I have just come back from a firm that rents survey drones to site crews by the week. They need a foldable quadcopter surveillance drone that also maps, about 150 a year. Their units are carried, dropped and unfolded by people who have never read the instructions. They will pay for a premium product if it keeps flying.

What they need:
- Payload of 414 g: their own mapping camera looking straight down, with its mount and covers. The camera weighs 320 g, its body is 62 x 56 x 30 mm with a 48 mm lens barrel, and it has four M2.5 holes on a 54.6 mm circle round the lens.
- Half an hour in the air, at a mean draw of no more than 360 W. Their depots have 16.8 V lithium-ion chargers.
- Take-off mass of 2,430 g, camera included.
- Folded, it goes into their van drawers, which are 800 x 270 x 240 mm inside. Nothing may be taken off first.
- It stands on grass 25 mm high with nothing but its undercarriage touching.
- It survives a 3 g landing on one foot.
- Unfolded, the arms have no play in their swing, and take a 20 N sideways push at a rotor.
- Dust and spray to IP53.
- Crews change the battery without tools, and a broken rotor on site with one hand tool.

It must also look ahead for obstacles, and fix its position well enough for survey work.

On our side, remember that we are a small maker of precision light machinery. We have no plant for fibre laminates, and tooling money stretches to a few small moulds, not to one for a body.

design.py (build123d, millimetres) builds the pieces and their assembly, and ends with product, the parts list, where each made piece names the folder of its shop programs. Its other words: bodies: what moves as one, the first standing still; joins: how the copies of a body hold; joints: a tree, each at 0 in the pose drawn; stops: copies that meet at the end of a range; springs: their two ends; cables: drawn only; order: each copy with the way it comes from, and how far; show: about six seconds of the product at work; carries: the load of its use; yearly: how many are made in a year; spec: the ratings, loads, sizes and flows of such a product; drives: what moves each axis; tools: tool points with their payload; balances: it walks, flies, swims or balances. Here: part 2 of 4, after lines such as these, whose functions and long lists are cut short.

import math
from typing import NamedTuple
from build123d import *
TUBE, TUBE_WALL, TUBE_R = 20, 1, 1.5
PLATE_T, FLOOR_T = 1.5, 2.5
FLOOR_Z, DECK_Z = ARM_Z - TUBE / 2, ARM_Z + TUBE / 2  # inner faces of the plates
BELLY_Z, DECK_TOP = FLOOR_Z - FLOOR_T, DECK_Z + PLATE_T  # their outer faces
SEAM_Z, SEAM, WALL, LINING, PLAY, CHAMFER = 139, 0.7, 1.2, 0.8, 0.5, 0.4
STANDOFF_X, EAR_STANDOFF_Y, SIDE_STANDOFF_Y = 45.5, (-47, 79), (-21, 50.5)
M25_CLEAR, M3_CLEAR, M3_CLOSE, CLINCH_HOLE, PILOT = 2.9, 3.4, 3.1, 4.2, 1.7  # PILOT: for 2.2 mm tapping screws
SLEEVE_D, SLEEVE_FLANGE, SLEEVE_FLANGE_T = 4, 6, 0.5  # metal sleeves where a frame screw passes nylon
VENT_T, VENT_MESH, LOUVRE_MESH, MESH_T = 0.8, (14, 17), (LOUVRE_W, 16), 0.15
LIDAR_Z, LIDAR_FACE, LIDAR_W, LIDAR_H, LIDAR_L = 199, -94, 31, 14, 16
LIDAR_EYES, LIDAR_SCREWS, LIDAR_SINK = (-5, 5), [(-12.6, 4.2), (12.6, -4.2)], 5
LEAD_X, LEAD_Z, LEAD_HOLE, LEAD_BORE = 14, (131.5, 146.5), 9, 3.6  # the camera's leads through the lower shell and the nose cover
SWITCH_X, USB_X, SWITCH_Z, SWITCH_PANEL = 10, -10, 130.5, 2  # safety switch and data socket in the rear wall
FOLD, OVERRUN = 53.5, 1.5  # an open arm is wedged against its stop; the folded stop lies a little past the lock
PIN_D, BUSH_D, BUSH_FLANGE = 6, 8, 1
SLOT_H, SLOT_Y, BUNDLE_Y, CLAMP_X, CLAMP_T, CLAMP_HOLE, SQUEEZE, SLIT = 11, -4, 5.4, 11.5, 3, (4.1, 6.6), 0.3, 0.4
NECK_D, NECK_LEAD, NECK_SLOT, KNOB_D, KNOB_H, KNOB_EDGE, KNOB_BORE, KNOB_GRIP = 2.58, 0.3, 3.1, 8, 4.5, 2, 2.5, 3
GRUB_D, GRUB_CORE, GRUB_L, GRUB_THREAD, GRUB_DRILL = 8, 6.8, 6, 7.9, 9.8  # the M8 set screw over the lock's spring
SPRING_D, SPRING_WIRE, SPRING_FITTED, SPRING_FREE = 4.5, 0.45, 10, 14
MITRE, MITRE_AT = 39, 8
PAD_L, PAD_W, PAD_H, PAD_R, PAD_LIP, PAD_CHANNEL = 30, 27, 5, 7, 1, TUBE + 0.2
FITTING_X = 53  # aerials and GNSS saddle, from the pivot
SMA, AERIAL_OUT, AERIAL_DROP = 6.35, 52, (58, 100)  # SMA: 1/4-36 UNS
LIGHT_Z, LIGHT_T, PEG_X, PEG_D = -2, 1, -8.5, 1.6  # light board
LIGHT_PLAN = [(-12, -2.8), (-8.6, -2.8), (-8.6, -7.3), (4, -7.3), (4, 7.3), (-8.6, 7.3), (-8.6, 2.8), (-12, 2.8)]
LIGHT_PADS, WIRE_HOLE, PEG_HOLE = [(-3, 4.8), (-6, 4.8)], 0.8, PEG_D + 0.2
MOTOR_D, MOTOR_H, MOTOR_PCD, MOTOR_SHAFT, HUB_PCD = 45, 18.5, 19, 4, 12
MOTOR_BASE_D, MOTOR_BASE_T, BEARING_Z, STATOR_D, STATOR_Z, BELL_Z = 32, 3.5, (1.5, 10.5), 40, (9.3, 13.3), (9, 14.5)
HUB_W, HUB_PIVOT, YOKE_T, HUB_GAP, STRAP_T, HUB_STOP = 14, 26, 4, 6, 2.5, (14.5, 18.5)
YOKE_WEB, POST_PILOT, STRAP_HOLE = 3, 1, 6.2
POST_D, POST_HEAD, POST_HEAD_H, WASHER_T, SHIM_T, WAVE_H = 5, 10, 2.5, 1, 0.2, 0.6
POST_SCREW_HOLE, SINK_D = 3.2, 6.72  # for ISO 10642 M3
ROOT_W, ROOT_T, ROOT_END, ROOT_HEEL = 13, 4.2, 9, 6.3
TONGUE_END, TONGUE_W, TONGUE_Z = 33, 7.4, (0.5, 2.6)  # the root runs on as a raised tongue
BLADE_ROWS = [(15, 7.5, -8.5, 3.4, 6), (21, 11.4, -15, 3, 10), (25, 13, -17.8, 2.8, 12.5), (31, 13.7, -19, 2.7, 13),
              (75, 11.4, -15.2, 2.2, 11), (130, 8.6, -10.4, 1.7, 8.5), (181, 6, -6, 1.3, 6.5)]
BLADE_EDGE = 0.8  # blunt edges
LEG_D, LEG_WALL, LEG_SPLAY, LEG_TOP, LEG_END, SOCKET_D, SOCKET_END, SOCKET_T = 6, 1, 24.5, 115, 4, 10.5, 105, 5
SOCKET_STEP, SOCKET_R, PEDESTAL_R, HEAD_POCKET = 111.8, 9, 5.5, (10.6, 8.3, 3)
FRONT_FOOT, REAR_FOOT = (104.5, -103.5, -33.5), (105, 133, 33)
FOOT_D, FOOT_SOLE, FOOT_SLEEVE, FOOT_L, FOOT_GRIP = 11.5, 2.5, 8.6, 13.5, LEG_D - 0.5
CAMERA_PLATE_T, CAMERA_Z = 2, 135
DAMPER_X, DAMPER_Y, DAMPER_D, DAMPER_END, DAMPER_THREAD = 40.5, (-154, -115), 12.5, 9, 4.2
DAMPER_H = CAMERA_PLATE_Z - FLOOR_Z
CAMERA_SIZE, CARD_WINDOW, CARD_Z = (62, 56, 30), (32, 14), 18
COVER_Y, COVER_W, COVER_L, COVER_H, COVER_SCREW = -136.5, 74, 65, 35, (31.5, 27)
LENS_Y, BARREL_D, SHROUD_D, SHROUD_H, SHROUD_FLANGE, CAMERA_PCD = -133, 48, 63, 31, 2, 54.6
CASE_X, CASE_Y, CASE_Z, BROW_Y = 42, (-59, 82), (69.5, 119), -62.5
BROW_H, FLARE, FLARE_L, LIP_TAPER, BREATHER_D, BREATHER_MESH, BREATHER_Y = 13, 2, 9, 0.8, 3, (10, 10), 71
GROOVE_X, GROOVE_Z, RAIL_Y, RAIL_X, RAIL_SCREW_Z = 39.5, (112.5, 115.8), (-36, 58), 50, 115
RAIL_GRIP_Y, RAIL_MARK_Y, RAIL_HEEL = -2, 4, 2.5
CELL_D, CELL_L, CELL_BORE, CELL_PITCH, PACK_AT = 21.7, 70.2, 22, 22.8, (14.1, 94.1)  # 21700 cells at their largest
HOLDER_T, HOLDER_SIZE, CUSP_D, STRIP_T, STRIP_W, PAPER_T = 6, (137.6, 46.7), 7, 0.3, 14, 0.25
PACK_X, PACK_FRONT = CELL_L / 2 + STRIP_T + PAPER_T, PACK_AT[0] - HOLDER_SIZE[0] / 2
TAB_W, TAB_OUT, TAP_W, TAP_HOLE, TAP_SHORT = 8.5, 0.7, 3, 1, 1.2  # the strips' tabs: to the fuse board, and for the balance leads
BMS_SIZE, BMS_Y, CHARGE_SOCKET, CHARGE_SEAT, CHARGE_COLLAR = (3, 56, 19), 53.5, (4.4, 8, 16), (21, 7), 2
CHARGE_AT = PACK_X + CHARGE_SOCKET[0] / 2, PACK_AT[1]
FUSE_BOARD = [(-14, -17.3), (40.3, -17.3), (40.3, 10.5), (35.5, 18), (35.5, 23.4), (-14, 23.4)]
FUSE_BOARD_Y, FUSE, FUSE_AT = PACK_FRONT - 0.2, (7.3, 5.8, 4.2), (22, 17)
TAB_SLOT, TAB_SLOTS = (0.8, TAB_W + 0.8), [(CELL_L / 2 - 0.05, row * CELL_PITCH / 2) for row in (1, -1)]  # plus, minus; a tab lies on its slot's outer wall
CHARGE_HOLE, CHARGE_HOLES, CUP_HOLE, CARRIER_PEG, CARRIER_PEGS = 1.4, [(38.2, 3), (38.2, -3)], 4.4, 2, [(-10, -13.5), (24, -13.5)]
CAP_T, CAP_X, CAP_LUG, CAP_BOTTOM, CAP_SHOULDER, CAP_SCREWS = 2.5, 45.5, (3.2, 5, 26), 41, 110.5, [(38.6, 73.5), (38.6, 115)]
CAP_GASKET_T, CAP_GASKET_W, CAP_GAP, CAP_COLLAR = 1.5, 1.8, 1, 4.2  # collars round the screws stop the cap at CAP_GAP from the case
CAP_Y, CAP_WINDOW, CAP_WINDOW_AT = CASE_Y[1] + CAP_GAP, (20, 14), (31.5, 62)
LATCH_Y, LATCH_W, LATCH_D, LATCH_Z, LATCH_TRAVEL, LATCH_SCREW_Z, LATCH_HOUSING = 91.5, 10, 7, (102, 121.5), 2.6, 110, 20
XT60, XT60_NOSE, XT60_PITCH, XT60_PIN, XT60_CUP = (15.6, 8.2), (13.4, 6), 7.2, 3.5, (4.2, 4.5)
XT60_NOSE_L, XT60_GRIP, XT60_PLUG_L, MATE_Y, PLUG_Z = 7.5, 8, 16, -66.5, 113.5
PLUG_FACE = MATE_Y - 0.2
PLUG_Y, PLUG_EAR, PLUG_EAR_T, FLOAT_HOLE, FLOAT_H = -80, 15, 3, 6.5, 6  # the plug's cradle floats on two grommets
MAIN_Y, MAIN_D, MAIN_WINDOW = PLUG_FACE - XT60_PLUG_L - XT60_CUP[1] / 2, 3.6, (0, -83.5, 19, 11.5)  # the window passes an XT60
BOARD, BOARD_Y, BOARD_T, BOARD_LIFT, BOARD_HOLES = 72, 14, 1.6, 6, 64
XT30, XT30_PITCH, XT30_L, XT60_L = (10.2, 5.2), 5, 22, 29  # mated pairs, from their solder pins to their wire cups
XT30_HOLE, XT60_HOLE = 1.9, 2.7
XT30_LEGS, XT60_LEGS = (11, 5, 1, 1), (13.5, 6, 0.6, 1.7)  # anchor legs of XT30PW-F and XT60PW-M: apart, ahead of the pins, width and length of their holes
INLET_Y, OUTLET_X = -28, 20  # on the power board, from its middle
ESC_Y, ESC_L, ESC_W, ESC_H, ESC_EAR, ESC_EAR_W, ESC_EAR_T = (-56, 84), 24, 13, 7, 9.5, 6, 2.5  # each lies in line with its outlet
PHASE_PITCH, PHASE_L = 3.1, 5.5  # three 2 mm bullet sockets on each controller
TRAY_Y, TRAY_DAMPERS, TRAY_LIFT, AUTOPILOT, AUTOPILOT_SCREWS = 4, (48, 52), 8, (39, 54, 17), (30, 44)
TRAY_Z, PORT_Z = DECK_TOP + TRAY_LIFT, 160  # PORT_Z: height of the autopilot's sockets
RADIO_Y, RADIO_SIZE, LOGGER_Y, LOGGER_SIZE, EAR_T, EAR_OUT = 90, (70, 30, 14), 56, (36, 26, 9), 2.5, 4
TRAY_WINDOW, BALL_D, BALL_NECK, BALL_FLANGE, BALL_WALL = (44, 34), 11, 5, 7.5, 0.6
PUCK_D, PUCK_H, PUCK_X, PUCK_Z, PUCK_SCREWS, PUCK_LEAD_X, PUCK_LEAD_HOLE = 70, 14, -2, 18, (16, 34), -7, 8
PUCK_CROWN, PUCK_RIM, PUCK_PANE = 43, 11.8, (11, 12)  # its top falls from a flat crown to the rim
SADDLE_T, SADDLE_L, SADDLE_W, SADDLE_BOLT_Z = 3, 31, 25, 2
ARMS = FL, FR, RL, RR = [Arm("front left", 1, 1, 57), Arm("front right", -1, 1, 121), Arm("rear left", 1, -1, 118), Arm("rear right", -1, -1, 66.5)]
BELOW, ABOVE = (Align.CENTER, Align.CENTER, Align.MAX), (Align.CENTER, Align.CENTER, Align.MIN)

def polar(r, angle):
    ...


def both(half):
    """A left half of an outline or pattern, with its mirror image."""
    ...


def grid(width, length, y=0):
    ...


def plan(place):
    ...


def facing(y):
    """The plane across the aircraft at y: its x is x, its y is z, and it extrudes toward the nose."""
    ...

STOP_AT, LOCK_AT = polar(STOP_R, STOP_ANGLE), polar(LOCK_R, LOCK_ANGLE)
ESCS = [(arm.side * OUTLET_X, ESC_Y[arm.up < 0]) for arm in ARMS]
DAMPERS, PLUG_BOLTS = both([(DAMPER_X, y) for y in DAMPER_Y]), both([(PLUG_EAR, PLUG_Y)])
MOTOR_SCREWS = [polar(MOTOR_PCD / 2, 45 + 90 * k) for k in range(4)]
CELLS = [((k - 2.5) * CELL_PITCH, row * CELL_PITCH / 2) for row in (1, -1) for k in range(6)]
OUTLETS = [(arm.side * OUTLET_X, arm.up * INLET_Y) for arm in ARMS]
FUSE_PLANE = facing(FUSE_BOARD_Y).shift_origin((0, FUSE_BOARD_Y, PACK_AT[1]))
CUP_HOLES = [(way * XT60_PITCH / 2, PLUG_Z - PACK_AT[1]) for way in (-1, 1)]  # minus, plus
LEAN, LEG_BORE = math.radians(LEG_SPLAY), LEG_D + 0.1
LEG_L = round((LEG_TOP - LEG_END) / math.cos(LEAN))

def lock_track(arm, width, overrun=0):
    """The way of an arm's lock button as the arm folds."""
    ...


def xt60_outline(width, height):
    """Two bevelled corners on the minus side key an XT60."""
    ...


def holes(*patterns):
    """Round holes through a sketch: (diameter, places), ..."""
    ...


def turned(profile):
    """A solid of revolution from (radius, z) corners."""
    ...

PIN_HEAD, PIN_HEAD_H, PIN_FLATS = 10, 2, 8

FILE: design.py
def make_light_board():
    with BuildPart() as board:
        with BuildSketch():
            Polygon(*LIGHT_PLAN, align=None)
            fillet(vertices(), 1)
            add(holes((PEG_HOLE, [(PEG_X, 0)]), (WIRE_HOLE, LIGHT_PADS)), mode=Mode.SUBTRACT)
        extrude(amount=LIGHT_T)
    return board.part


def make_saddle():
    """In the arm's frame, centred on the cross bolt's station."""
    with BuildPart() as saddle:
        with Locations((PUCK_X, 0, PUCK_Z)):
            Cylinder(22.5, SADDLE_T, align=BELOW)
        with BuildSketch(Plane.XZ):  # cheeks
            with Locations((0, SADDLE_BOLT_Z + 2)):
                Circle(8.5)
            with Locations((4, SADDLE_BOLT_Z + 5), (-4, SADDLE_BOLT_Z + 5)):
                Circle(9.5)
            with Locations((0, TUBE / 2)):
                Rectangle(SADDLE_L, PUCK_Z - TUBE / 2, align=(Align.CENTER, Align.MIN))
            make_hull()
        extrude(amount=SADDLE_W / 2, both=True)
        with Locations((0, 0, TUBE / 2)):
            Box(2 * SADDLE_L, TUBE + 0.3, TUBE, align=BELOW, mode=Mode.SUBTRACT)
            Box(SADDLE_L - 5, TUBE - 4, PUCK_Z, align=ABOVE, mode=Mode.SUBTRACT)  # open for the lead
        with Locations((0, 0, SADDLE_BOLT_Z)):
            Cylinder(M3_CLEAR / 2, 2 * SADDLE_W, rotation=(90, 0, 0), mode=Mode.SUBTRACT)
        with Locations([(PUCK_X + x, y, PUCK_Z) for x, y in grid(*PUCK_SCREWS)]):
            Hole(M25_CLEAR / 2)
    return saddle.part


# Propellers

def make_yoke():
    with BuildPart() as yoke:
        with BuildSketch():
            SlotCenterToCenter(2 * HUB_PIVOT, HUB_W)
        extrude(amount=YOKE_T)
        with Locations([(x, y, YOKE_T) for x, y in both([(sum(HUB_STOP) / 2, 0)])]):  # blade stops, which carry the strap
            Box(HUB_STOP[1] - HUB_STOP[0], HUB_W, HUB_GAP, align=ABOVE)
        with Locations((0, 0, YOKE_WEB)):
            Box(2 * HUB_STOP[0], HUB_W, YOKE_T, align=ABOVE, mode=Mode.SUBTRACT)
        with BuildSketch():
            add(holes((MOTOR_SHAFT, [(0, 0)]), (M3_CLEAR, both([(HUB_PCD / 2, 0)])), (3, both([(HUB_PIVOT, 0)]))))
        extrude(amount=YOKE_T, mode=Mode.SUBTRACT)
        with Locations([(x, y, YOKE_T) for x, y in both([(HUB_PIVOT, 0)])]):  # pilots, which take the blades' pull from the posts
            Cylinder(POST_D / 2, POST_PILOT, align=BELOW, mode=Mode.SUBTRACT)
    return yoke.part


def make_strap():
    with BuildPart() as strap:
        with BuildSketch():
            SlotCenterToCenter(2 * HUB_PIVOT, HUB_W)
            add(holes((POST_D, both([(HUB_PIVOT, 0)])), (STRAP_HOLE, both([(HUB_PCD / 2, 0)]))), mode=Mode.SUBTRACT)
        extrude(amount=STRAP_T)
    return strap.part


POST_L, POST_R, POST_LEAD = POST_PILOT + HUB_GAP + STRAP_T, (POST_D - 0.05) / 2, 0.3


def make_blade_post():
    with BuildPart() as post:
        Cylinder(POST_R, POST_L, align=BELOW)
        Cylinder(POST_HEAD / 2, POST_HEAD_H, align=ABOVE)
        chamfer(post.edges().group_by(Axis.Z)[-1], CHAMFER)
        chamfer(post.edges().group_by(Axis.Z)[0], POST_LEAD)
        with Locations((0, 0, POST_HEAD_H)):
            CounterSinkHole(POST_SCREW_HOLE / 2, SINK_D / 2, counter_sink_angle=90)
    return post.part


def blade_curves(hand):
    """Upper and lower curve of each section, from the leading to the trailing edge. hand 1 turns clockwise."""
    shares, fullness = (0, 0.1, 0.3, 0.65, 1), (0, 0.7, 1, 0.66, 0)
    draft = ROOT_T * math.tan(math.radians(1))
    root = ((ROOT_W / 2 - draft, ROOT_T / 2), (ROOT_W / 2, -ROOT_T / 2))
    sections = [[[Vector(ROOT_END, -hand * half * (1 - 2 * s), z) for s in shares] for half, z in root]]
    for x, lead, trail, thick, pitch in BLADE_ROWS:
        chord = [lead + (trail - lead) * s for s in shares]
        camber = [(lead - trail) * ((0.5 - s) * math.tan(math.radians(pitch)) + 0.1 * (s * (1 - s) - 0.2)) for s in shares]
        halves = [(BLADE_EDGE + (thick - BLADE_EDGE) * f) / 2 for f in fullness]
        sections.append([[Vector(x, -hand * y, z + way * half) for y, z, half in zip(chord, camber, halves)] for way in (1, -1)])
    return [[Edge.make_spline(curve, parameters=(0, 0.18, 0.4, 0.7, 1)) for curve in section] for section in sections]


def blade_tongue():
    with BuildPart(mode=Mode.PRIVATE) as tongue:
        with BuildSketch(Plane.XY.offset(TONGUE_Z[0])):
            with Locations(((ROOT_END + 1 + TONGUE_END) / 2, 0)):
                SlotOverall(TONGUE_END - ROOT_END - 1, TONGUE_W)
        extrude(amount=TONGUE_Z[1] - TONGUE_Z[0], taper=15)
    return tongue.part


def make_blade(hand):
    """Two rotors carry each hand, so that their torques cancel."""
    with BuildPart() as blade:
        with BuildSketch(Plane.XY.offset(-ROOT_T / 2)):
            with Locations((ROOT_END, 0)):
                SlotCenterToCenter(2 * ROOT_END, ROOT_W)
            split(bisect_by=Plane.YZ.offset(-ROOT_HEEL))  # flat for the gate
        extrude(amount=ROOT_T, taper=1)
        split(bisect_by=Plane.YZ.offset(ROOT_END), keep=Keep.BOTTOM)
        Hole(POST_D / 2 + 0.1)
        sections = [Wire([top, Edge.make_line(top @ 1, bottom @ 1), bottom, Edge.make_line(bottom @ 0, top @ 0)]) for top, bottom in blade_curves(hand)]
        add(Solid.make_loft(sections, ruled=True))
        add(blade_tongue())
    return blade.part


# Legs

def foot_place(arm):
    x, y, heading = FRONT_FOOT if arm.up > 0 else REAR_FOOT
    return Pos(arm.side * x, y, 0) * Rot(0, 0, heading if arm.side > 0 else 180 - heading)


def on_leg(z):
    """The place on a leg's axis at height z, in the foot's frame."""
    return Rot(0, -LEG_SPLAY, 0) * Pos(0, 0, z / math.cos(LEAN))


def ear_standoff(arm):
    return arm.side * STANDOFF_X, EAR_STANDOFF_Y[arm.up < 0]


def pedestal_plan(arm):
    """What stands over a socket's leaning boss; it hugs the boss on the inner side, where a finger passes to the lock's knob."""
    ends = [plan(foot_place(arm) * on_leg(z)) for z in (SOCKET_STEP - 1.3, SOCKET_END)]
    with BuildSketch(mode=Mode.PRIVATE) as outline:
        SlotArc(Edge.make_line(*ends), 2 * PEDESTAL_R)
    return outline.sketch


def socket_plan(arm, notched=True):
    """A flange from the pivot to the nearest standoff, notched for the lock's knob and the finger on it."""
    circles = [(arm.pivot, SOCKET_R), (ear_standoff(arm), STANDOFF_X - CASE_X - PLAY), (plan(foot_place(arm) * on_leg(SOCKET_END)), PEDESTAL_R + 1)]
    flanks = []
    for (a, ra), (b, rb) in zip(circles, [*circles[1:], circles[0]]):
        a, b = Vector(a), Vector(b)
        spread = math.degrees(math.acos((ra - rb) / (b - a).length))
        ways = [(b - a).normalized().rotate(Axis.Z, way * spread) for way in (-1, 1)]
        flanks.append([a + ways[0] * ra, b + ways[0] * rb, b + ways[1] * rb, a + ways[1] * ra])
    with BuildSketch(mode=Mode.PRIVATE) as outline:
        add(holes(*[(2 * radius, [at]) for at, radius in circles]))
        for corners in flanks:
            Polygon(*corners, align=None)
        if notched:
            add(lock_track(arm, KNOB_D + 2 * PLAY, OVERRUN), mode=Mode.SUBTRACT)
    return outline.sketch


def make_leg_socket(arm):
    with BuildPart() as socket:
        with BuildSketch(Plane.XY.offset(BELLY_Z)):
            add(socket_plan(arm))
        extrude(amount=-SOCKET_T)
        with BuildSketch(Plane.XY.offset(BELLY_Z - SOCKET_T)):
            add(pedestal_plan(arm))
        extrude(amount=-2 * SOCKET_T)
        with Locations(foot_place(arm) * on_leg(SOCKET_STEP)):
            Cylinder(3 * PEDESTAL_R, 20, align=BELOW, mode=Mode.SUBTRACT)
            Cylinder(SOCKET_D / 2, (SOCKET_STEP - SOCKET_END) / math.cos(LEAN), align=BELOW)
        with BuildSketch(Plane.XY.offset(BELLY_Z)):
            add(holes((M3_CLEAR, [plan(arm.at(*STOP_AT))]), (M25_CLEAR, [ear_standoff(arm)])))
        extrude(amount=-SOCKET_T, mode=Mode.SUBTRACT)
        with BuildSketch(Plane((*arm.pivot, BELLY_Z))):  # the pivot pin's head is its pilot, and is clamped square to the plate
            RectangleRounded(*HEAD_POCKET)
        extrude(amount=-PIN_HEAD_H, mode=Mode.SUBTRACT)
        with Locations(foot_place(arm) * on_leg(LEG_TOP)):
            Cylinder(LEG_BORE / 2, 20, align=BELOW, mode=Mode.SUBTRACT)
        with Locations(foot_place(arm) * on_leg(SOCKET_END)):
            Cone(LEG_BORE / 2 + CHAMFER, LEG_BORE / 2, CHAMFER, align=ABOVE, mode=Mode.SUBTRACT)
    return socket.part


def make_leg():
    with BuildPart() as leg:
        Cylinder(LEG_D / 2, LEG_L, align=BELOW)
        Hole(LEG_D / 2 - LEG_WALL)
    return leg.part


FOOT_BORE = on_leg(LEG_TOP) * Pos(0, 0, -LEG_L)


def make_foot():
    """z runs up the leg from the floor of its bore."""
    ground = FOOT_BORE.inverse()
    with BuildPart() as foot:
        with BuildSketch(Plane.XY.offset(FOOT_L)):
            Circle(FOOT_SLEEVE / 2)
            with PolarLocations(FOOT_SLEEVE / 2 - 0.25, 6, 30):  # ribs
                Circle(0.7)
        extrude(amount=-2 * FOOT_L)
        split(bisect_by=Plane(ground).offset(FOOT_SOLE / 2))
        with BuildPart() as sole:
            with Locations(ground * Pos(-0.7, 0)):
                Cylinder(FOOT_D / 2, FOOT_SOLE, align=ABOVE)
            fillet(sole.edges().filter_by(GeomType.CIRCLE), 0.6)
        Cylinder(FOOT_GRIP / 2, FOOT_L, align=ABOVE, mode=Mode.SUBTRACT)
    return foot.part


# Battery

def make_rail(side):
    with BuildPart() as rail:
        with BuildSketch(facing(RAIL_Y[1])):
            inner, lip, low, high = CASE_X + 0.3, GROOVE_X + 0.3, GROOVE_Z[0] + 0.3, GROOVE_Z[1]
            Polygon((lip, low), (RAIL_X, low), (RAIL_X, BELLY_Z), (inner, BELLY_Z), (inner, high), (lip, high), align=None)
        extrude(amount=RAIL_Y[1] - RAIL_Y[0])
        chamfer(rail.edges().group_by(Axis.Y)[-1].filter_by(Axis.Z), 1.2)  # lead-in
        with BuildSketch(Plane.YZ.offset(lip)):  # the lip's end tapers, to find the groove
            for z, way in ((low, 1), (high, -1)):
                Polygon(*[(RAIL_Y[1] - FLARE_L, z), (RAIL_Y[1], z), (RAIL_Y[1], z + way * LIP_TAPER)][::way], align=None)
        extrude(amount=inner - lip, mode=Mode.SUBTRACT)
        with BuildSketch(Plane.YZ.offset(inner)):  # bevelled heel
            with Locations((RAIL_Y[1], low)):
                RegularPolygon(RAIL_HEEL, 4)
        extrude(amount=RAIL_X - inner, mode=Mode.SUBTRACT)
        with Locations((RAIL_X - 2.5, RAIL_GRIP_Y, BELLY_Z)):
            Box(6.4, 12, 9, align=BELOW)
        with Locations([Pos(STANDOFF_X, y, low) * Rot(180, 0, 0) for y in SIDE_STANDOFF_Y]):
            CounterBoreHole(SLEEVE_D / 2 + 0.1, SLEEVE_FLANGE / 2 + 0.2, RAIL_SCREW_Z - low)
        if side < 0:
            mirror(about=Plane.YZ, mode=Mode.REPLACE)
    return rail.part

def make_battery_case():
    (front, back), (bottom, top), pack = CASE_Y, CASE_Z, PACK_X + 0.2
    with BuildPart() as case:
        with Locations((0, front, bottom)):
            Box(2 * CASE_X, back - front, top - bottom, align=(Align.CENTER, Align.MIN, Align.MIN))
        chamfer(case.edges().filter_by(lambda e: e.center().Y < back - 1 and e.center().Z < top - 1), 0.6)
        with Locations((0, front, top)):  # brow, in which the main fuse has its room
            Box(2 * GROOVE_X, front - BROW_Y, BROW_H, align=(Align.CENTER, Align.MAX, Align.MAX))
        with BuildSketch(facing(BROW_Y)):  # snout, in which the socket's grip is bonded
            with Locations((0, PLUG_Z)):
                Rectangle(XT60[0] + 2.8, 2 * (top - PLUG_Z))
        extrude(amount=BROW_Y - MATE_Y - PLAY)
        with BuildSketch(facing(back)):  # room for the pack, with ribs that guide it
            side, groove = CASE_X - WALL, GROOVE_X - WALL
            Polygon(*both([(pack, bottom + WALL), (pack, bottom + 4), (pack + 1, bottom + 4), (pack + 1, bottom + WALL), (side, bottom + WALL),
                           (side, GROOVE_Z[0] - WALL), (groove, GROOVE_Z[0] - WALL), (groove, top - 4), (pack, top - 4), (pack, top - WALL)]), align=None)
        extrude(amount=back - front - WALL, mode=Mode.SUBTRACT)
        with Locations((0, BROW_Y + WALL, top - WALL)):
            Box(2 * groove, front - BROW_Y + 1, BROW_H - 2 * WALL, align=(Align.CENTER, Align.MIN, Align.MAX), mode=Mode.SUBTRACT)
        with Locations([(x, front, GROOVE_Z[0]) for x, _ in both([(groove + 1.5, 0)])]):  # the wall thickens under the grooves' mouths
            Box(3, FLARE_L + 1, FLARE + WALL, align=(Align.CENTER, Align.MIN, Align.MAX))
        with BuildSketch(facing(back)):  # bosses for the cap's screws
            with Locations([(x + math.copysign(0.5, x), z) for x, z in both(CAP_SCREWS)]):
                RectangleRounded(5.4, 5.8, 1.5)
        extrude(amount=10)
        with BuildSketch(facing(back)):
            add(holes((PILOT, both(CAP_SCREWS))))
        extrude(amount=8.5, mode=Mode.SUBTRACT)
        with Locations([(x, RAIL_Y[1], z) for x, z in both([(GROOVE_X + 3, GROOVE_Z[0])])]):  # grooves, which end on the rails
            Box(6, back - front, GROOVE_Z[1] - GROOVE_Z[0], align=(Align.CENTER, Align.MAX, Align.MIN), mode=Mode.SUBTRACT)
        with BuildSketch(Plane.YZ.offset(GROOVE_X), Plane.YZ.offset(-CASE_X)):  # their mouths flare up and down
            low, high = GROOVE_Z
            Polygon((front, low - FLARE), (front + FLARE_L, low), (front + FLARE_L, high), (front, high + FLARE), align=None)
        extrude(amount=CASE_X - GROOVE_X, mode=Mode.SUBTRACT)
        with BuildSketch(facing(BROW_Y + WALL)):
            with Locations((0, PLUG_Z)):
                add(xt60_outline(XT60[0] + 0.3, XT60[1] + 0.3))
        extrude(amount=XT60_GRIP, mode=Mode.SUBTRACT)
        with Locations((0, BREATHER_Y, bottom)):  # it breathes and drains through the floor, under a patch of mesh
            Cylinder(BREATHER_D / 2, WALL, align=ABOVE, mode=Mode.SUBTRACT)
    return case.part


SPRING_SEAT = LATCH_Z[0] - 6


def make_battery_cap():
    """Shuts the case, holds the latch, and hangs down as the handle."""
    back, top = CAP_Y, CASE_Z[1]
    with BuildPart() as cap:
        with BuildSketch(facing(back)):
            Polygon(*both([(CAP_X, CAP_BOTTOM), (CAP_X, CAP_SHOULDER), (CASE_X, CAP_SHOULDER), (CASE_X, top)]), align=None)
            with Locations(both([CAP_WINDOW_AT])):  # a finger hole on each side of the web that takes the pull; they end under the gasket
                RectangleRounded(*CAP_WINDOW, 1, mode=Mode.SUBTRACT)
        extrude(amount=-CAP_T)
        with BuildSketch(facing(back)):
            add(holes((CAP_COLLAR, both(CAP_SCREWS))))
        extrude(amount=CAP_GAP)
        with BuildSketch(facing(back)):
            add(holes((2.5, both(CAP_SCREWS))))
        extrude(amount=CAP_T, both=True, mode=Mode.SUBTRACT)
        with Locations([(x, back, CAP_SHOULDER) for x, _ in both([(CAP_X - CAP_LUG[0] / 2, 0)])]):  # lugs that hug the case
            Box(*CAP_LUG, align=(Align.CENTER, Align.MAX, Align.MAX))
        with Locations((CHARGE_AT[0], back + CAP_T / 2, CHARGE_AT[1])):  # window for the charging socket
            Box(CHARGE_SOCKET[0] + 0.6, CAP_T, CHARGE_SOCKET[2] + 0.6, mode=Mode.SUBTRACT)
        with BuildSketch(facing(back + CAP_T)):  # a collar round it takes the rubber cap
            with Locations(CHARGE_AT):
                SlotOverall(CHARGE_SEAT[0] + 2 * WALL, CHARGE_SEAT[1] + 2 * WALL, rotation=90)
                SlotOverall(*CHARGE_SEAT, rotation=90, mode=Mode.SUBTRACT)
        extrude(amount=-CHARGE_COLLAR)
        with Locations((0, back + CAP_T, top)):  # latch housing
            Box(LATCH_HOUSING, 11.5, top - SPRING_SEAT + 1.5, align=(Align.CENTER, Align.MIN, Align.MAX))
        with Locations((0, LATCH_Y, LATCH_Z[0] - LATCH_TRAVEL)):
            Box(LATCH_W + 0.5, LATCH_D + 0.5, 30, align=ABOVE, mode=Mode.SUBTRACT)
            Box(8.6, 10, 30, align=(Align.CENTER, Align.MIN, Align.MIN), mode=Mode.SUBTRACT)
        with Locations((0, LATCH_Y, SPRING_SEAT)):
            Cylinder(SPRING_D / 2 + 0.3, 6, align=ABOVE, mode=Mode.SUBTRACT)
        with Locations(Pos(0, LATCH_Y, LATCH_SCREW_Z) * Rot(0, 90, 0)):  # the stop screw grips only under its head, and cannot pinch the latch
            Cylinder(PILOT / 2, 12, align=ABOVE, mode=Mode.SUBTRACT)
            Cylinder(2.5 / 2, 12, align=BELOW, mode=Mode.SUBTRACT)
    return cap.part


def make_cap_gasket():
    width, height = 2 * CASE_X, CASE_Z[1] - CASE_Z[0]
    with BuildPart() as gasket:
        with BuildSketch():
            RectangleRounded(width, height, 0.6)
            RectangleRounded(width - 2 * CAP_GASKET_W, height - 2 * CAP_GASKET_W, 1, mode=Mode.SUBTRACT)
            add(holes((CAP_COLLAR + 0.1, [(x, z - sum(CASE_Z) / 2) for x, z in both(CAP_SCREWS)])), mode=Mode.SUBTRACT)
        extrude(amount=CAP_GASKET_T)
    return gasket.part


def make_latch():
    (bottom, top), half = LATCH_Z, LATCH_D / 2
    with BuildPart() as latch:
        with BuildSketch(Plane.YZ):
            Polygon((-half, bottom), (half, bottom), (half, top - CHAMFER), (half - CHAMFER, top), (half - 2, top), (-half, top - 3.2), align=None)
            with Locations((0, LATCH_SCREW_Z + LATCH_TRAVEL / 2 + 0.2)):
                SlotCenterToCenter(LATCH_TRAVEL, 2.2 + 0.4, rotation=90, mode=Mode.SUBTRACT)
        extrude(amount=LATCH_W / 2, both=True)
        with Locations((0, half, bottom)):  # thumb tab
            Box(8, 11, 3.5, align=(Align.CENTER, Align.MIN, Align.MIN))
        with Locations((0, 0, bottom)):
            Cylinder(SPRING_D / 2 + 0.3, SPRING_SEAT + SPRING_FITTED - bottom, align=ABOVE, mode=Mode.SUBTRACT)
    return latch.part


def make_cell_holder():
    with BuildPart() as holder:
        with BuildSketch():
            RectangleRounded(*HOLDER_SIZE, 8)
            add(holes((CELL_BORE, CELLS), (CUSP_D, [(k * CELL_PITCH, 0) for k in range(-2, 3)])), mode=Mode.SUBTRACT)
            with GridLocations(CELL_PITCH, 2 * CELL_PITCH - 4.6, 5, 2):
                Circle(1.9, mode=Mode.SUBTRACT)
        extrude(amount=HOLDER_T)
    return holder.part


def make_insulator():
    """Fish paper over the strips. Its only windows lie between the cells, where the balance leads leave their tabs and cross the pack."""
    with BuildPart() as sheet:
        with BuildSketch():
            RectangleRounded(HOLDER_SIZE[0] - 2, HOLDER_SIZE[1] - 2, 8)
            add(holes((5, [(k * CELL_PITCH, 0) for k in (-1, 0, 1)])), mode=Mode.SUBTRACT)
        extrude(amount=PAPER_T)
    return sheet.part


def make_socket_carrier():
    """A wall between the fuse board and the first two cells, on which it sits: it covers the socket's joints and takes the push of the plug."""
    (right, low), high, left = FUSE_BOARD[0], FUSE_BOARD[-1][1], CELL_L / 2 - HOLDER_T - 0.2
    with BuildPart() as carrier:
        with BuildSketch(Plane.YZ.offset(right)):
            with Locations((FUSE_BOARD_Y, PACK_AT[1])):
                Polygon((0, low), (WALL, low), (WALL, CELL_PITCH / 2), (5, CELL_PITCH / 2), (5, high), (0, high), align=None)
            with Locations([Vector(PACK_AT) + Vector(CELLS[k]) for k in (0, 6)]):
                Circle(CELL_D / 2 + 0.03, mode=Mode.SUBTRACT)
        extrude(amount=left - right)
        with BuildSketch(FUSE_PLANE):
            add(holes((CARRIER_PEG, CARRIER_PEGS)))
        extrude(amount=BOARD_T + 0.4)
        with BuildSketch(FUSE_PLANE):
            add(holes((6, CUP_HOLES)))
        extrude(amount=-1.4, mode=Mode.SUBTRACT)
    return carrier.part


def make_fuse_board():  # it joins the pack's poles to the socket by separate ways, the plus one through the fuse
    with BuildPart() as board:
        with BuildSketch():
            Polygon(*FUSE_BOARD, align=None)
            fillet(vertices(), 1.5)
            add(holes((CUP_HOLE, CUP_HOLES), (CHARGE_HOLE, CHARGE_HOLES), (CARRIER_PEG + 0.2, CARRIER_PEGS)), mode=Mode.SUBTRACT)
            with Locations(TAB_SLOTS):
                SlotOverall(TAB_SLOT[1], TAB_SLOT[0], rotation=90, mode=Mode.SUBTRACT)
        extrude(amount=BOARD_T)
    return board.part


def make_plug_cradle():
    """The plug is laid in from above with its leads on, and bonded."""
    back, top = PLUG_FACE - XT60_PLUG_L, BELLY_Z - (FLOAT_H - PLUG_EAR_T) / 2
    with BuildPart() as cradle:
        with Locations((0, PLUG_FACE, top)):
            Box(XT60[0] + 0.2 + 2 * WALL, XT60_PLUG_L + XT60_CUP[1] + PLAY + WALL, top - PLUG_Z + XT60[1] / 2 + 0.1 + WALL, align=(Align.CENTER, Align.MAX, Align.MAX))
        with BuildSketch(Plane.XY.offset(top)):
            with Locations((0, PLUG_Y)):
                SlotCenterToCenter(2 * PLUG_EAR, FLOAT_HOLE + 4)
            add(holes((FLOAT_HOLE, PLUG_BOLTS)), mode=Mode.SUBTRACT)
        extrude(amount=-PLUG_EAR_T)
        with Locations((0, back, PLUG_Z - XT60[1] / 2 - 0.1)):
            Box(XT60[0] + 0.2, XT60_PLUG_L, TUBE, align=(Align.CENTER, Align.MIN, Align.MIN), mode=Mode.SUBTRACT)
        with Locations((0, back, PLUG_Z - XT60_NOSE[1] / 2)):  # room for the cups
            Box(XT60_NOSE[0], XT60_CUP[1] + PLAY, TUBE, align=(Align.CENTER, Align.MAX, Align.MIN), mode=Mode.SUBTRACT)
    return cradle.part


def make_lead_seal():  # slipped over the main leads, it shuts their window
    _, y, width, length = MAIN_WINDOW
    with BuildPart() as seal:
        with BuildSketch():
            RectangleRounded(width - 0.1, length - 0.1, 3)
            with Locations(connector_pins(XT60_PITCH, (0, MAIN_Y - y))):
                Circle(MAIN_D / 2, mode=Mode.SUBTRACT)
                Rectangle(SLIT, length, align=(Align.CENTER, Align.MAX), mode=Mode.SUBTRACT)
        extrude(amount=PLATE_T)
    return seal.part


def strip_plan(columns, rows):  # copper, 4.2 mm2: 0.09 milliohm from cell to cell, 0.6 W at 80 A
    """Whatever is soldered to a strip goes on a tab clear of the cells, and before the strip is welded to them."""
    with BuildSketch(mode=Mode.PRIVATE) as outline:
        RectangleRounded((columns - 1) * CELL_PITCH + STRIP_W, (rows - 1) * CELL_PITCH + STRIP_W, 2.5)
        with GridLocations(CELL_PITCH, CELL_PITCH, columns, rows):  # a slit between each pair of spot welds
            SlotOverall(7, 1, mode=Mode.SUBTRACT)
    return outline.sketch


def balance_tab():
    """It runs along +x to its solder hole at the origin."""
    with BuildSketch(mode=Mode.PRIVATE) as tab:
        with Locations((-STRIP_W / 8, 0)):
            SlotCenterToCenter(STRIP_W / 4, TAP_W)
        Circle(TAP_HOLE / 2, mode=Mode.SUBTRACT)
    return tab.sketch


def make_end_strip():
    tip = FUSE_BOARD_Y - BOARD_T - TAB_OUT - PACK_AT[0] - CELLS[1][0]
    with BuildPart() as strip:
        with BuildSketch():
            add(strip_plan(3, 1))
            with Locations((tip, 0)):  # the tab through the fuse board
                RectangleRounded(STRIP_W / 2 + 2, TAB_W, 0.5, align=(Align.MIN, Align.CENTER))
        extrude(amount=STRIP_T)
    return strip.part


def make_bridge_strip():
    with BuildPart() as strip:
        with BuildSketch():
            add(strip_plan(3, 2))
            with Locations(Location((TAP_SHORT - 1.5 * CELL_PITCH, 0), 180)):
                add(balance_tab())
            add(holes((CUSP_D, [(-CELL_PITCH / 2, 0)])), mode=Mode.SUBTRACT)  # it stands clear of a lead that crosses the pack
        extrude(amount=STRIP_T)
    return strip.part


def make_long_strip():
    with BuildPart() as strip:
        with BuildSketch():
            add(strip_plan(6, 1))
            with Locations(Location((CELL_PITCH, TAP_SHORT - CELL_PITCH / 2), -90)):
                add(balance_tab())
        extrude(amount=STRIP_T)
    return strip.part


def connector_pins(pitch, at):
    return [(at[0] + way * pitch / 2, at[1]) for way in (-1, 1)]


def outlet_poles(at):
    """An outlet's minus and plus pins: the front outlets are the rear ones turned half round."""
    return connector_pins(math.copysign(XT30_PITCH, at[1]), at)


def connector_legs(legs, at):
    """The anchor legs stand between a connector's pins and the board's edge."""
    return connector_pins(legs[0], (at[0], at[1] + math.copysign(legs[1], at[1])))


def make_power_board():  # varnished against spray after test, like the light boards
    with BuildPart() as board:
        with BuildSketch():
            RectangleRounded(BOARD, BOARD, 3)
            add(holes((3.2, grid(BOARD_HOLES, BOARD_HOLES)), (XT60_HOLE, connector_pins(XT60_PITCH, (0, INLET_Y))),
                      (XT30_HOLE, [pin for at in OUTLETS for pin in connector_pins(XT30_PITCH, at)]),
                      (XT30_LEGS[2], [leg for at in OUTLETS for leg in connector_legs(XT30_LEGS, at)])), mode=Mode.SUBTRACT)
            with Locations(connector_legs(XT60_LEGS, (0, INLET_Y))):
                SlotOverall(XT60_LEGS[3], XT60_LEGS[2], rotation=90, mode=Mode.SUBTRACT)
        extrude(amount=BOARD_T)
    return board.part


# Bought units, by their outsides

def make_motor_base():
    with BuildPart() as base:
        add(turned([(4.5, 0), (MOTOR_BASE_D / 2, 0), (MOTOR_BASE_D / 2, MOTOR_BASE_T - 0.8), (MOTOR_BASE_D / 2 - 0.8, MOTOR_BASE_T), (6, MOTOR_BASE_T),
                    (6, BEARING_Z[1] + 4), (4.5, BEARING_Z[1] + 4), (4.5, BEARING_Z[1]), (3.9, BEARING_Z[1]), (3.9, BEARING_Z[0] + 4), (4.5, BEARING_Z[0] + 4)]))
        with Locations(MOTOR_SCREWS):
            Hole(1.5)
    return base.part


def make_motor_stator():
    (low, high), teeth = STATOR_Z, 18
    with BuildPart() as stator:
        with BuildSketch(Plane.XY.offset(low)):
            Circle(STATOR_D / 2)
            with PolarLocations(10.5, teeth):
                Polygon((0, -0.6), (8.3, -1.5), (8.3, -0.7), (10, -0.7), (10, 0.7), (8.3, 0.7), (8.3, 1.5), (0, 0.6), align=None, mode=Mode.SUBTRACT)
            Circle(6, mode=Mode.SUBTRACT)
        extrude(amount=high - low)
        with Locations((0, 0, (low + high) / 2)):
            with PolarLocations(14.8, teeth, 180 / teeth):  # coils
                Box(7, 3.1, high - low + 1.8)
    return stator.part


def make_motor_bell():
    (low, high), rim, hub, shaft = BELL_Z, MOTOR_D / 2, 8.5, (MOTOR_SHAFT - 0.02) / 2
    with BuildPart() as bell:
        add(turned([(0, high + 0.5), (hub, high + 0.5), (hub, MOTOR_H - 1.8), (rim - 1.8, high), (rim - 1.8, low), (rim, low), (rim, high + 0.6),
                    (hub, MOTOR_H), (0, MOTOR_H)]))
        with BuildSketch(Plane.XY.offset(high - 1)):  # windows between five spokes
            Circle(rim - 1.8)
            Circle(hub + 0.5, mode=Mode.SUBTRACT)
            with PolarLocations(rim / 2, 5):
                Rectangle(rim, 3.6, mode=Mode.SUBTRACT)
        extrude(amount=6, mode=Mode.SUBTRACT)
        with Locations((0, 0, STATOR_Z[0])):
            with PolarLocations(rim - 1.6, 24):  # magnets
                Box(1.4, 4, STATOR_Z[1] - STATOR_Z[0], align=ABOVE)
        add(turned([(0, 0.5), (2.8, 0.5), (2.8, BEARING_Z[0] - 0.05), (shaft, BEARING_Z[0] - 0.05), (shaft, high + 0.05), (2.8, high + 0.05), (2.8, MOTOR_H),
                    (shaft, MOTOR_H), (shaft, MOTOR_H + 5), (shaft - 0.5, MOTOR_H + 5.5), (0, MOTOR_H + 5.5)]))  # shaft with its collars
        with Locations(both([(HUB_PCD / 2, 0)])):
            Hole(1.5)
    return bell.part


def make_camera():
    width, length, height = CAMERA_SIZE
    with BuildPart() as camera:
        with BuildSketch():
            with Locations((0, COVER_Y - LENS_Y)):
                RectangleRounded(width, length, 9)
        extrude(amount=height)
        Cylinder(BARREL_D / 2, SHROUD_H, align=BELOW)
        with Locations((0, 0, -SHROUD_H)):  # front of the lens
            Cone(BARREL_D / 2 - 3, 12, 4, align=ABOVE, mode=Mode.SUBTRACT)
        with PolarLocations(CAMERA_PCD / 2, 4, 45):
            Cylinder(2.5 / 2, 5.5, align=ABOVE, mode=Mode.SUBTRACT)
        with Locations((LEAD_X, COVER_Y - LENS_Y + length / 2, LEAD_Z[1] - CAMERA_Z)):  # socket for supply, trigger and video
            Box(7, 6, 4.2, mode=Mode.SUBTRACT)
        with Locations((-width / 2, COVER_Y - LENS_Y, CARD_Z)):  # push-push slot for an SD card
            Box(6, 28, 6)
            Box(20, 24.4, 2.4, mode=Mode.SUBTRACT)
    return camera.part


def make_lidar():
    """The face lies on y = 0 and looks toward -y."""
    with BuildPart() as lidar:
        with BuildSketch(facing(0)):
            RectangleRounded(LIDAR_W, LIDAR_H, 1)
        extrude(amount=-LIDAR_L)
        with BuildSketch(facing(0)):
            SlotOverall(24, 11)
            add(holes((8.6, [(x, 0) for x in LIDAR_EYES])), mode=Mode.SUBTRACT)
        extrude(amount=-4, mode=Mode.SUBTRACT)
        with BuildSketch(facing(0)):
            add(holes((7.4, [(x, 0) for x in LIDAR_EYES])))
        extrude(amount=-1.5, mode=Mode.SUBTRACT)
        with Locations([Pos(x, 0, z) * Rot(90, 0, 0) for x, z in LIDAR_SCREWS]):
            CounterBoreHole(1.2, 2.2, LIDAR_SINK)
    return lidar.part


def make_lidar_lens():
    return turned([(0, -1.5), (3.7, -1.5), (3.7, -0.6), (2, -0.1), (0, 0)])


def puck_windows():
    with BuildSketch(mode=Mode.PRIVATE) as panes:
        Circle(PUCK_D / 2)
        Rectangle(PUCK_D, PUCK_PANE[1], rotation=-RL.heading, mode=Mode.INTERSECT)
        Rectangle(PUCK_D - 2 * PUCK_PANE[0], PUCK_D, rotation=-RL.heading, mode=Mode.SUBTRACT)
    return panes.sketch


def puck_body():
    with BuildPart(mode=Mode.PRIVATE) as body:
        Cylinder(PUCK_D / 2, PUCK_RIM, align=ABOVE)
        chamfer(body.edges().group_by(Axis.Z)[0], 1.5)
        with Locations((0, 0, PUCK_RIM)):
            Cone(PUCK_D / 2, PUCK_CROWN / 2, PUCK_H - PUCK_RIM, align=ABOVE)
    return body.part


def make_puck():
    with BuildPart() as puck:
        add(puck_body())
        extrude(Pos(0, 0, 1.5) * puck_windows(), amount=PUCK_H, mode=Mode.SUBTRACT)
        with BuildSketch(Plane.XY.offset(PUCK_H)):  # ring round the aerial's cap
            for radius, mode in ((17.5, Mode.ADD), (16.5, Mode.SUBTRACT)):  # it points to the nose
                Circle(radius, mode=mode)
                with PolarLocations(radius * 0.6, 1, -90 - RL.heading):
                    RegularPolygon(radius * 0.6, 4, mode=mode)
        extrude(amount=-0.5, mode=Mode.SUBTRACT)
        with Locations(Rot(0, 0, -90 - RL.heading + 12) * Pos(PUCK_D / 2, 0)):  # notch in the rim
            Box(5, 7, PUCK_RIM - 0.8, align=ABOVE, mode=Mode.SUBTRACT)
        with Locations(grid(*PUCK_SCREWS)):
            Cylinder(2.5 / 2, 5.5, align=ABOVE, mode=Mode.SUBTRACT)
    return puck.part


def make_puck_window():
    with BuildPart() as window:
        extrude(Pos(0, 0, 1.5) * puck_windows().faces().sort_by(Axis.X)[-1], amount=PUCK_H)
        add(puck_body(), mode=Mode.INTERSECT)
    return window.part


def make_aerial_jack():
    """Right-angle SMA bulkhead jack; its flange bears on z = 0."""
    with BuildPart() as jack:
        with BuildSketch():
            RegularPolygon(4, 6, major_radius=False)
        extrude(amount=-1.6)
        Box(5.5, 5.5, 6.5, align=BELOW)
        Cylinder(SMA / 2, 9.5, align=ABOVE)
    return jack.part


def make_aerial():
    """z runs out from the tube's flank, and the whip hangs toward -x."""
    knee = AERIAL_OUT - TUBE / 2
    with BuildPart() as aerial:
        add(turned([(SMA / 2, 2.5), (5, 2.5), (5, 9.5), (5.9, 9.5), (5.9, 10.5), (5.6, 10.5), (5.6, knee + 5), (4.6, knee + 6), (0, knee + 6), (0, 9), (SMA / 2, 9)]))
        with Locations(Pos(0, 0, knee) * Rot(0, -90, 0)):
            add(turned([(0, 0), (5.2, 0), (5.2, 6), (6, 6), (6, 26), (5.6, 26.5), (4.5, AERIAL_DROP[0]), (3.5, AERIAL_DROP[0] + 1),
                        (3.25, AERIAL_DROP[1] - 1), (2.4, AERIAL_DROP[1]), (0, AERIAL_DROP[1])]))
            with Locations((0, 0, 21), (0, 0, 23.5)):  # grip rings
                Torus(6.1, 0.4, mode=Mode.SUBTRACT)
        with Locations([Pos(-8.5, side * 6, knee) * Rot(90, 0, 0) for side in (1, -1)]):  # ends of the knuckle's pin
            Cylinder(0.9, 2, mode=Mode.SUBTRACT)
        with Locations((-3, 0, knee + 6)):  # slot in which the whip swings straight
            Box(12, 4, 3, mode=Mode.SUBTRACT)
    return aerial.part


def make_damper():
    """Silicone gel mount with an M3 hole at each end. Four of 2.5 N/mm under 374 g ring at 26 Hz, well damped; the rotors turn at 62 Hz or more."""
    with BuildPart() as damper:
        with BuildSketch(Plane.XZ):
            with BuildLine():
                Polyline((DAMPER_END / 2, 1), (DAMPER_END / 2, 0), (0, 0), (0, DAMPER_H), (DAMPER_END / 2, DAMPER_H), (DAMPER_END / 2, DAMPER_H - 1))
                ThreePointArc((DAMPER_END / 2, DAMPER_H - 1), (DAMPER_D / 2, DAMPER_H / 2), (DAMPER_END / 2, 1))
            make_face()
        revolve(axis=Axis.Z)
        with Locations((0, 0, 0), (0, 0, DAMPER_H - DAMPER_THREAD)):
            Cylinder(1.5, DAMPER_THREAD, align=ABOVE, mode=Mode.SUBTRACT)
    return damper.part


def make_damping_ball():
    """Hollow, and buttoned into both plates. Four of 0.3 N/mm under 36 g ring at 29 Hz; the rotors turn at 62 Hz or more."""
    with BuildPart() as ball:
        with BuildSketch(Plane.XZ):
            with Locations((0, TRAY_LIFT / 2)):
                SlotOverall(BALL_D, TRAY_LIFT - 2)
                Rectangle(BALL_FLANGE, TRAY_LIFT + 2 * PLATE_T + 2.4)
                with GridLocations(BALL_FLANGE + BALL_NECK, TRAY_LIFT + PLATE_T, 2, 2):
                    Rectangle(BALL_FLANGE, PLATE_T, mode=Mode.SUBTRACT)
                SlotOverall(BALL_D - 2 * BALL_WALL, TRAY_LIFT - 2 - 2 * BALL_WALL, mode=Mode.SUBTRACT)
                Rectangle(BALL_NECK - 2, 2 * TRAY_LIFT, mode=Mode.SUBTRACT)
            split(bisect_by=Plane.YZ)
        revolve(axis=Axis.Z)
    return ball.part


def make_speed_controller():
    """One unit for all four corners: phases and signal at its +y end, the supply pair at the other, and an ear on each side, clear of all leads."""
    with BuildPart() as controller:
        with BuildSketch():
            SlotCenterToCenter(2 * ESC_EAR, ESC_EAR_W)
            add(holes((CLINCH_HOLE + 0.2, both([(ESC_EAR, 0)]))), mode=Mode.SUBTRACT)
        extrude(amount=ESC_EAR_T)
        Box(ESC_W, ESC_L, ESC_H, align=ABOVE)
        with Locations((0, 0, ESC_H)):  # cooling fins
            with GridLocations(0, 3, 1, 7):
                Box(ESC_W, 1.6, 1.5, align=BELOW, mode=Mode.SUBTRACT)
    return controller.part


def make_phase_sockets():  # sleeved, with the motor's bullet plugs in them
    with BuildPart() as sockets:
        with BuildSketch(facing(0)):
            with GridLocations(PHASE_PITCH, 0, 3, 1):
                Circle(PHASE_PITCH / 2 + 0.1)
        extrude(amount=PHASE_L / 2, both=True)
    return sockets.part


def make_module(size):  # a cased unit with two ears
    with BuildPart() as module:
        Box(*size, align=ABOVE)
        fillet(module.edges().group_by(Axis.Z)[-1], 1)
        with BuildSketch():
            SlotCenterToCenter(size[0] + 2 * EAR_OUT, 7)
            add(holes((M25_CLEAR, both([(size[0] / 2 + EAR_OUT, 0)]))), mode=Mode.SUBTRACT)
        extrude(amount=EAR_T)
    return module.part


def make_autopilot():
    width, length, height = AUTOPILOT
    with BuildPart() as autopilot:
        Box(width - 2, length - 2, height, align=ABOVE)
        fillet(autopilot.edges().filter_by(Axis.Z), 2)
        chamfer(autopilot.edges().group_by(Axis.Z)[-1], 1)
        with Locations((0, 0, PORT_Z - TRAY_Z - PLATE_T)):  # keyed sockets on all four sides
            with GridLocations(0, 10, 1, 5):
                Box(width, 8, 4.2)
            with GridLocations(8, 0, 4, 1):
                Box(6.5, length, 4.2)
        with Locations(grid(*AUTOPILOT_SCREWS)):
            Cylinder(2.5 / 2, 4.5, align=ABOVE, mode=Mode.SUBTRACT)
    return autopilot.part


def make_connector_pair(section, pitch, length, hole, legs):
    """A right-angle board plug with its mate on: solder pins at the origin, wire cups toward -y"""
    with BuildPart() as pair:
        with BuildSketch(facing(2.5)):
            with Locations((0, section[1] / 2)):
                RectangleRounded(*section, 1)
        extrude(amount=length + 2.5)
        with Locations(connector_pins(pitch, (0, 0))):
            Cylinder(hole / 2 - 0.1, BOARD_T + 0.8, align=BELOW)
        with Locations(connector_pins(legs[0], (0, -legs[1]))):
            Box(1.4, 2, 2, align=ABOVE)
            Box(0.4, legs[3] - 0.4, BOARD_T + 0.8, align=BELOW)
    return pair.part


def make_battery_plug():  # XT60 plug, whose shroud's mouth lies on y = 0
    pins, mouth = connector_pins(XT60_PITCH, (0, 0)), xt60_outline(XT60_NOSE[0] + 0.1, XT60_NOSE[1] + 0.1)
    with BuildPart() as plug:
        with BuildSketch(facing(0)):
            add(xt60_outline(*XT60))
            add(mouth, mode=Mode.SUBTRACT)
        extrude(amount=XT60_NOSE_L)
        chamfer(plug.faces().sort_by(Axis.Y)[-1].inner_wires()[0].edges(), CHAMFER)
        with BuildSketch(facing(-XT60_NOSE_L)):
            add(xt60_outline(*XT60))
        extrude(amount=XT60_PLUG_L - XT60_NOSE_L)
        with Locations([Pos(x, -XT60_NOSE_L, 0) * Rot(-90, 0, 0) for x, _ in pins]):
            add(turned([(0, 0), (XT60_PIN / 2, 0), (XT60_PIN / 2, XT60_NOSE_L - 1.3), (XT60_PIN / 2 - 0.6, XT60_NOSE_L - 0.5), (0, XT60_NOSE_L - 0.5)]))
        with BuildSketch(facing(-XT60_PLUG_L)):
            add(holes((XT60_CUP[0], pins)))
        extrude(amount=XT60_CUP[1])
    return plug.part


def make_battery_socket():  # XT60 socket, whose shoulder lies on y = 0
    pins = connector_pins(XT60_PITCH, (0, 0))
    with BuildPart() as socket:
        with BuildSketch(facing(0)):
            add(xt60_outline(*XT60_NOSE))
        extrude(amount=XT60_NOSE_L)
        chamfer(socket.faces().sort_by(Axis.Y)[0].edges(), CHAMFER)
        with BuildSketch(facing(0)):
            add(xt60_outline(*XT60))
        extrude(amount=-XT60_GRIP)
        with BuildSketch(facing(XT60_GRIP)):
            add(holes((XT60_CUP[0], pins)))
        extrude(amount=-XT60_CUP[1])
        with BuildSketch(facing(0)):
            add(holes((XT60_PIN + 0.04, pins)))
        extrude(amount=XT60_NOSE_L, mode=Mode.SUBTRACT)
    return socket.part


def make_cell():  # 21700
    with BuildPart() as cell:
        with Locations((0, 0, -CELL_L / 2)):
            Cylinder(CELL_D / 2, CELL_L - PAPER_T, align=ABOVE)
        fillet(cell.edges().filter_by(GeomType.CIRCLE), 0.6)
        with Locations((0, 0, CELL_L / 2)):  # the plus cap stands in a groove, just proud of the can's shoulder
            Cylinder(7.5, 1, align=BELOW, mode=Mode.SUBTRACT)
            Cylinder(5.5, 1, align=BELOW)
    return cell.part


def make_protection_board():
    with BuildPart() as board:
        Box(*BMS_SIZE)
        fillet(board.edges().filter_by(Axis.X), 2)
        with Locations(((CHARGE_SOCKET[0] - BMS_SIZE[0]) / 2, CAP_Y + CAP_T - 0.3 - BMS_Y, 0)):  # keyed charging socket
            Box(*CHARGE_SOCKET, align=(Align.CENTER, Align.MAX, Align.CENTER))
            Box(CHARGE_SOCKET[0] - 1.2, 3.5, CHARGE_SOCKET[2] - 1.2, align=(Align.CENTER, Align.MAX, Align.CENTER), mode=Mode.SUBTRACT)
    return board.part


def make_charging_cap():  # its flange lies on z = 0
    length, width = CHARGE_SEAT
    with BuildPart() as cap:
        with BuildSketch():
            SlotOverall(length + 2 * WALL + 2, width + 2 * WALL + 2, rotation=90)
        extrude(amount=1.2)
        fillet(cap.edges().group_by(Axis.Z)[-1], 0.6)
        with BuildSketch():
            SlotOverall(length + 0.8, width + 0.8, rotation=90)
        extrude(amount=0.2 - CHARGE_COLLAR)
        chamfer(cap.edges().group_by(Axis.Z)[0], 0.6)
    return cap.part


def make_fuse():  # reflowed onto its board: a pack that has blown it is scrapped
    with BuildPart() as fuse:
        Box(*FUSE, align=ABOVE)
        fillet(fuse.edges().filter_by(Axis.X), 0.4)
    return fuse.part


def make_switch_body():  # panel push button, 12 mm
    with BuildPart() as body:
        add(turned([(0, -18), (5, -18), (5, -12), (6, -12), (6, 0), (7, 0), (7, 0.7), (6.2, 1.5), (4.6, 1.5), (4.6, -2.6), (0, -2.6)]))
        with Locations([(x, y, -18) for x, y in connector_pins(5, (0, 0))]):
            Box(0.5, 2.2, 5, align=BELOW)
    return body.part


def make_switch_button():
    with BuildPart() as button:
        with Locations((0, 0, -1)):
            Cylinder(4.5, 2.8, align=ABOVE)
        fillet(button.edges().sort_by(Axis.Z)[-1], 0.25)
    return button.part


def make_data_socket():  # sealed USB-C panel socket, 12 mm
    with BuildPart() as body:
        add(turned([(0, -16), (5, -16), (5, -12), (6, -12), (6, 0), (7, 0), (7, 0.7), (6.2, 1.5), (0, 1.5)]))
        with BuildSketch(Plane.XY.offset(1.5)):
            SlotOverall(8.4, 2.6)
        extrude(amount=-6.2, mode=Mode.SUBTRACT)
    return body.part


def make_data_cap():
    with BuildPart() as cap:
        Cylinder(6.2, 1.5, align=ABOVE)
        fillet(cap.edges().sort_by(Axis.Z)[-1], 0.6)
        with BuildSketch():
            SlotOverall(8.6, 2.8)
        extrude(amount=-3)
    return cap.part


def make_switch_nut():
    with BuildPart() as nut:
        with BuildSketch(Plane.XY.offset(-SWITCH_PANEL)):
            RegularPolygon(7, 6, major_radius=False)
            Circle(6.04, mode=Mode.SUBTRACT)
        extrude(amount=-3)
    return nut.part


# Standard parts

def make_ring(bore, outside, height):
    with BuildPart() as ring:
        Cylinder(outside / 2, height, align=ABOVE)
        Hole(bore / 2)
    return ring.part


def make_nut(thread, flats, height, collar=0):
    with BuildPart() as nut:
        with BuildSketch():
            RegularPolygon(flats / 2, 6, major_radius=False)
        extrude(amount=height)
        if collar:
            with Locations((0, 0, height)):
                Cone(0.47 * flats, 0.4 * flats, collar, align=ABOVE)
        Hole(thread / 2)
    return nut.part

def make_wave_washer():
    thickness = 0.15
    wave, turns = (WAVE_H - thickness) / 2, range(0, 360, 10)
    rims = [Edge.make_spline([(*polar(r, a), wave + polar(wave, 3 * a)[0]) for a in turns], periodic=True) for r in (2.6, 5)]
    with BuildPart() as washer:
        extrude(Face.make_surface_from_curves(*rims), amount=thickness, dir=(0, 0, 1))
    return washer.part


def make_bush():
    return turned([(PIN_D / 2, -3), (BUSH_D / 2 - 0.3, -3), (BUSH_D / 2, -2.5), (BUSH_D / 2, 0), (6, 0), (6, BUSH_FLANGE),
                   (PIN_D / 2 + 0.3, BUSH_FLANGE), (PIN_D / 2, 0.7)])


def make_sleeve(length):  # its flange bears on z = 0
    return turned([(1.35, -length), (SLEEVE_D / 2, -length), (SLEEVE_D / 2, 0), (SLEEVE_FLANGE / 2, 0), (SLEEVE_FLANGE / 2, SLEEVE_FLANGE_T), (1.35, SLEEVE_FLANGE_T)])


def make_shoulder_screw():  # its shoulder ends on z = 0
    with BuildPart() as screw:
        add(turned([(0, -7), (1.2, -7), (1.5, -6.7), (1.5, -1.5), (1.1, -1.5), (1.1, 0), (2, 0), (2, FLOAT_H), (3.5, FLOAT_H), (3.5, FLOAT_H + 3), (0, FLOAT_H + 3)]))
        with BuildSketch(Plane.XY.offset(FLOAT_H + 3)):
            RegularPolygon(1, 6, major_radius=False)
        extrude(amount=-1.5, mode=Mode.SUBTRACT)
    return screw.part


def make_set_screw():  # ISO 4026
    with BuildPart() as screw:
        Cylinder(GRUB_D / 2, GRUB_L, align=BELOW)
        chamfer(screw.edges().group_by(Axis.Z)[0], (GRUB_D - GRUB_CORE) / 2)
        with BuildSketch():
            RegularPolygon(2, 6, major_radius=False)
        extrude(amount=-2.3, mode=Mode.SUBTRACT)
    return screw.part


def make_grommet(hole, bore, outside, flange, panel, longer=0, skin=0):
    """The panel lies under z = 0; an oval one is longer along x, and a blind one has a skin."""
    with BuildPart() as grommet:
        for diameter, top, height, mode in ((outside, flange, flange, Mode.ADD), (hole, 0, panel, Mode.ADD), (outside, -panel, flange, Mode.ADD),
                                            (bore, flange - skin, panel + 2 * flange, Mode.SUBTRACT)):
            with BuildSketch(Plane.XY.offset(top)):
                SlotCenterToCenter(longer, diameter) if longer else Circle(diameter / 2)
            extrude(amount=-height, mode=mode)
        levels = grommet.edges().group_by(Axis.Z)
        fillet(levels[0] + levels[-1], 0.4 * flange)
    return grommet.part


def make_card_plug():
    length, width = CARD_WINDOW
    return make_grommet(width, width - 3, width + 3, 1, WALL, length - width, skin=1)


def make_mesh(width, height):  # keeps dust and spray out of an air opening
    with BuildPart() as mesh:
        with BuildSketch():
            RectangleRounded(width, height, 1)
        extrude(amount=-MESH_T)
    return mesh.part


def make_clinch_nut():
    return turned([(1.25, -0.9), (CLINCH_HOLE / 2, -0.9), (CLINCH_HOLE / 2, 0), (3.15, 0), (3.15, 1.5), (1.25, 1.5)])


# (radius, z) corners of each head, and its socket's width across flats
HEADS = {("ISO4762", 2.5): ([(2.25, 0), (2.25, 2.25), (2.05, 2.5)], 2), ("ISO4762", 3): ([(2.75, 0), (2.75, 2.7), (2.5, 3)], 2.5),
         ("ISO7380", 2.5): ([(2.35, 0), (2.35, 0.2), (2.1, 0.6), (1.6, 1.05), (1, 1.4)], 1.5),
         ("ISO7380", 3): ([(2.85, 0), (2.85, 0.25), (2.55, 0.7), (1.95, 1.25), (1.25, 1.65)], 2),
         ("ISO10642", 3): ([(3.36, 0)], 2), ("TAPPING", 2.2): ([(2.1, 0), (2.1, 1.05), (1.4, 1.83)], 1.5)}


def make_screw(name):
    standard, size = name.split()
    d, length = map(float, size.lstrip("M").split("x"))
    head, key = HEADS[standard, d]
    tip = [(0.2, -length), (d / 2, 0.8 * d - length)] if standard == "TAPPING" else [(0.39 * d, -length), (d / 2, 0.12 * d - length)]
    with BuildPart() as screw:
        add(turned([(0, -length), *tip, (d / 2, d / 2 - head[0][0] if standard == "ISO10642" else 0), *head, (0, head[-1][1])]))
        with BuildSketch(Plane.XY.offset(head[-1][1])):
            RegularPolygon(key / 2, 6, major_radius=False)
        extrude(amount=-0.55 * key, mode=Mode.SUBTRACT)
    return screw.part


# Every machine screw that has no lock nut goes in with medium-strength thread locker.
# Only the hub screws have a dry locking patch instead, and each spare propeller brings two new ones.
SCREWS = {"Stop screw": "ISO7380 M3x12", "Socket screw": "ISO7380 M2.5x12",
          "Rail screw": "ISO7380 M2.5x12", "Board screw": "ISO7380 M3x6", "Controller screw": "ISO7380 M3x4", "Pivot screw": "ISO7380 M3x6",
          "Deck screw": "ISO7380 M2.5x6", "Module screw": "ISO4762 M2.5x6", "Autopilot screw": "ISO7380 M2.5x5",
          "Damper screw": "ISO7380 M3x5", "Fork screw": "ISO7380 M3x6", "Camera screw": "ISO7380 M2.5x8", "Cover screw": "TAPPING 2.2x6.5", "Lidar screw": "TAPPING 2.2x16",
          "Canopy screw": "ISO4762 M2.5x10", "Well screw": "ISO4762 M2.5x10", "Block screw": "ISO7380 M2.5x4", "Pad screw": "ISO7380 M3x5",
          "Motor screw": "ISO4762 M3x5", "Hub screw": "ISO7380 M3x6", "Post screw": "ISO10642 M3x16", "Lens screw": "TAPPING 2.2x6.5",
          "Saddle bolt": "ISO4762 M3x30", "Puck screw": "ISO7380 M2.5x8", "Cap screw": "TAPPING 2.2x9.5", "Latch screw": "TAPPING 2.2x19"}


# Where things stand

FLIP, LEFTWARD, FORWARD, REARWARD = Rot(180, 0, 0), Rot(0, 90, 0), Rot(90, 0, 0), Rot(-90, 0, 0)  # each turns z that way


def tip_place(arm):
    """On the tube's face under the motor's axis; z points to the propeller."""
    return arm.at(arm.reach, 0) * Rot(90 - 90 * arm.up, 0, 0) * Pos(0, 0, TUBE / 2)


def motor_place(arm):
    return tip_place(arm) * Pos(0, 0, PAD_H)


def rotor_place(arm):
    return motor_place(arm) * Rot(0, 0, arm.up * (arm.rotor - arm.heading))


def hub_place(arm):
    return rotor_place(arm) * Pos(0, 0, MOTOR_H)


def post_places(arm, z):
    return [hub_place(arm) * Rot(0, 0, turn) * Pos(HUB_PIVOT, 0, z) for turn in (0, 180)]


def blade_places(arm):
    return [place * Rot(90 - 90 * arm.up, 0, 0) for place in post_places(arm, YOKE_T + WASHER_T + ROOT_T / 2)]


def lens_place(arm):
    return tip_place(arm) * Pos(MITRE_AT, 0, -TUBE / 2) * Rot(0, -MITRE, 0) * FLIP


def aerial_place(arm):
    """On the tube's flank; z points out of it, and x up."""
    return Location(Plane(arm.at(FITTING_X, TUBE / 2).position, x_dir=(0, 0, 1), z_dir=arm.way(0, 1)))


def controller_place(arm):
    return Pos(*ESCS[ARMS.index(arm)], FLOOR_Z) * Rot(0, 0, 90 - 90 * arm.up)
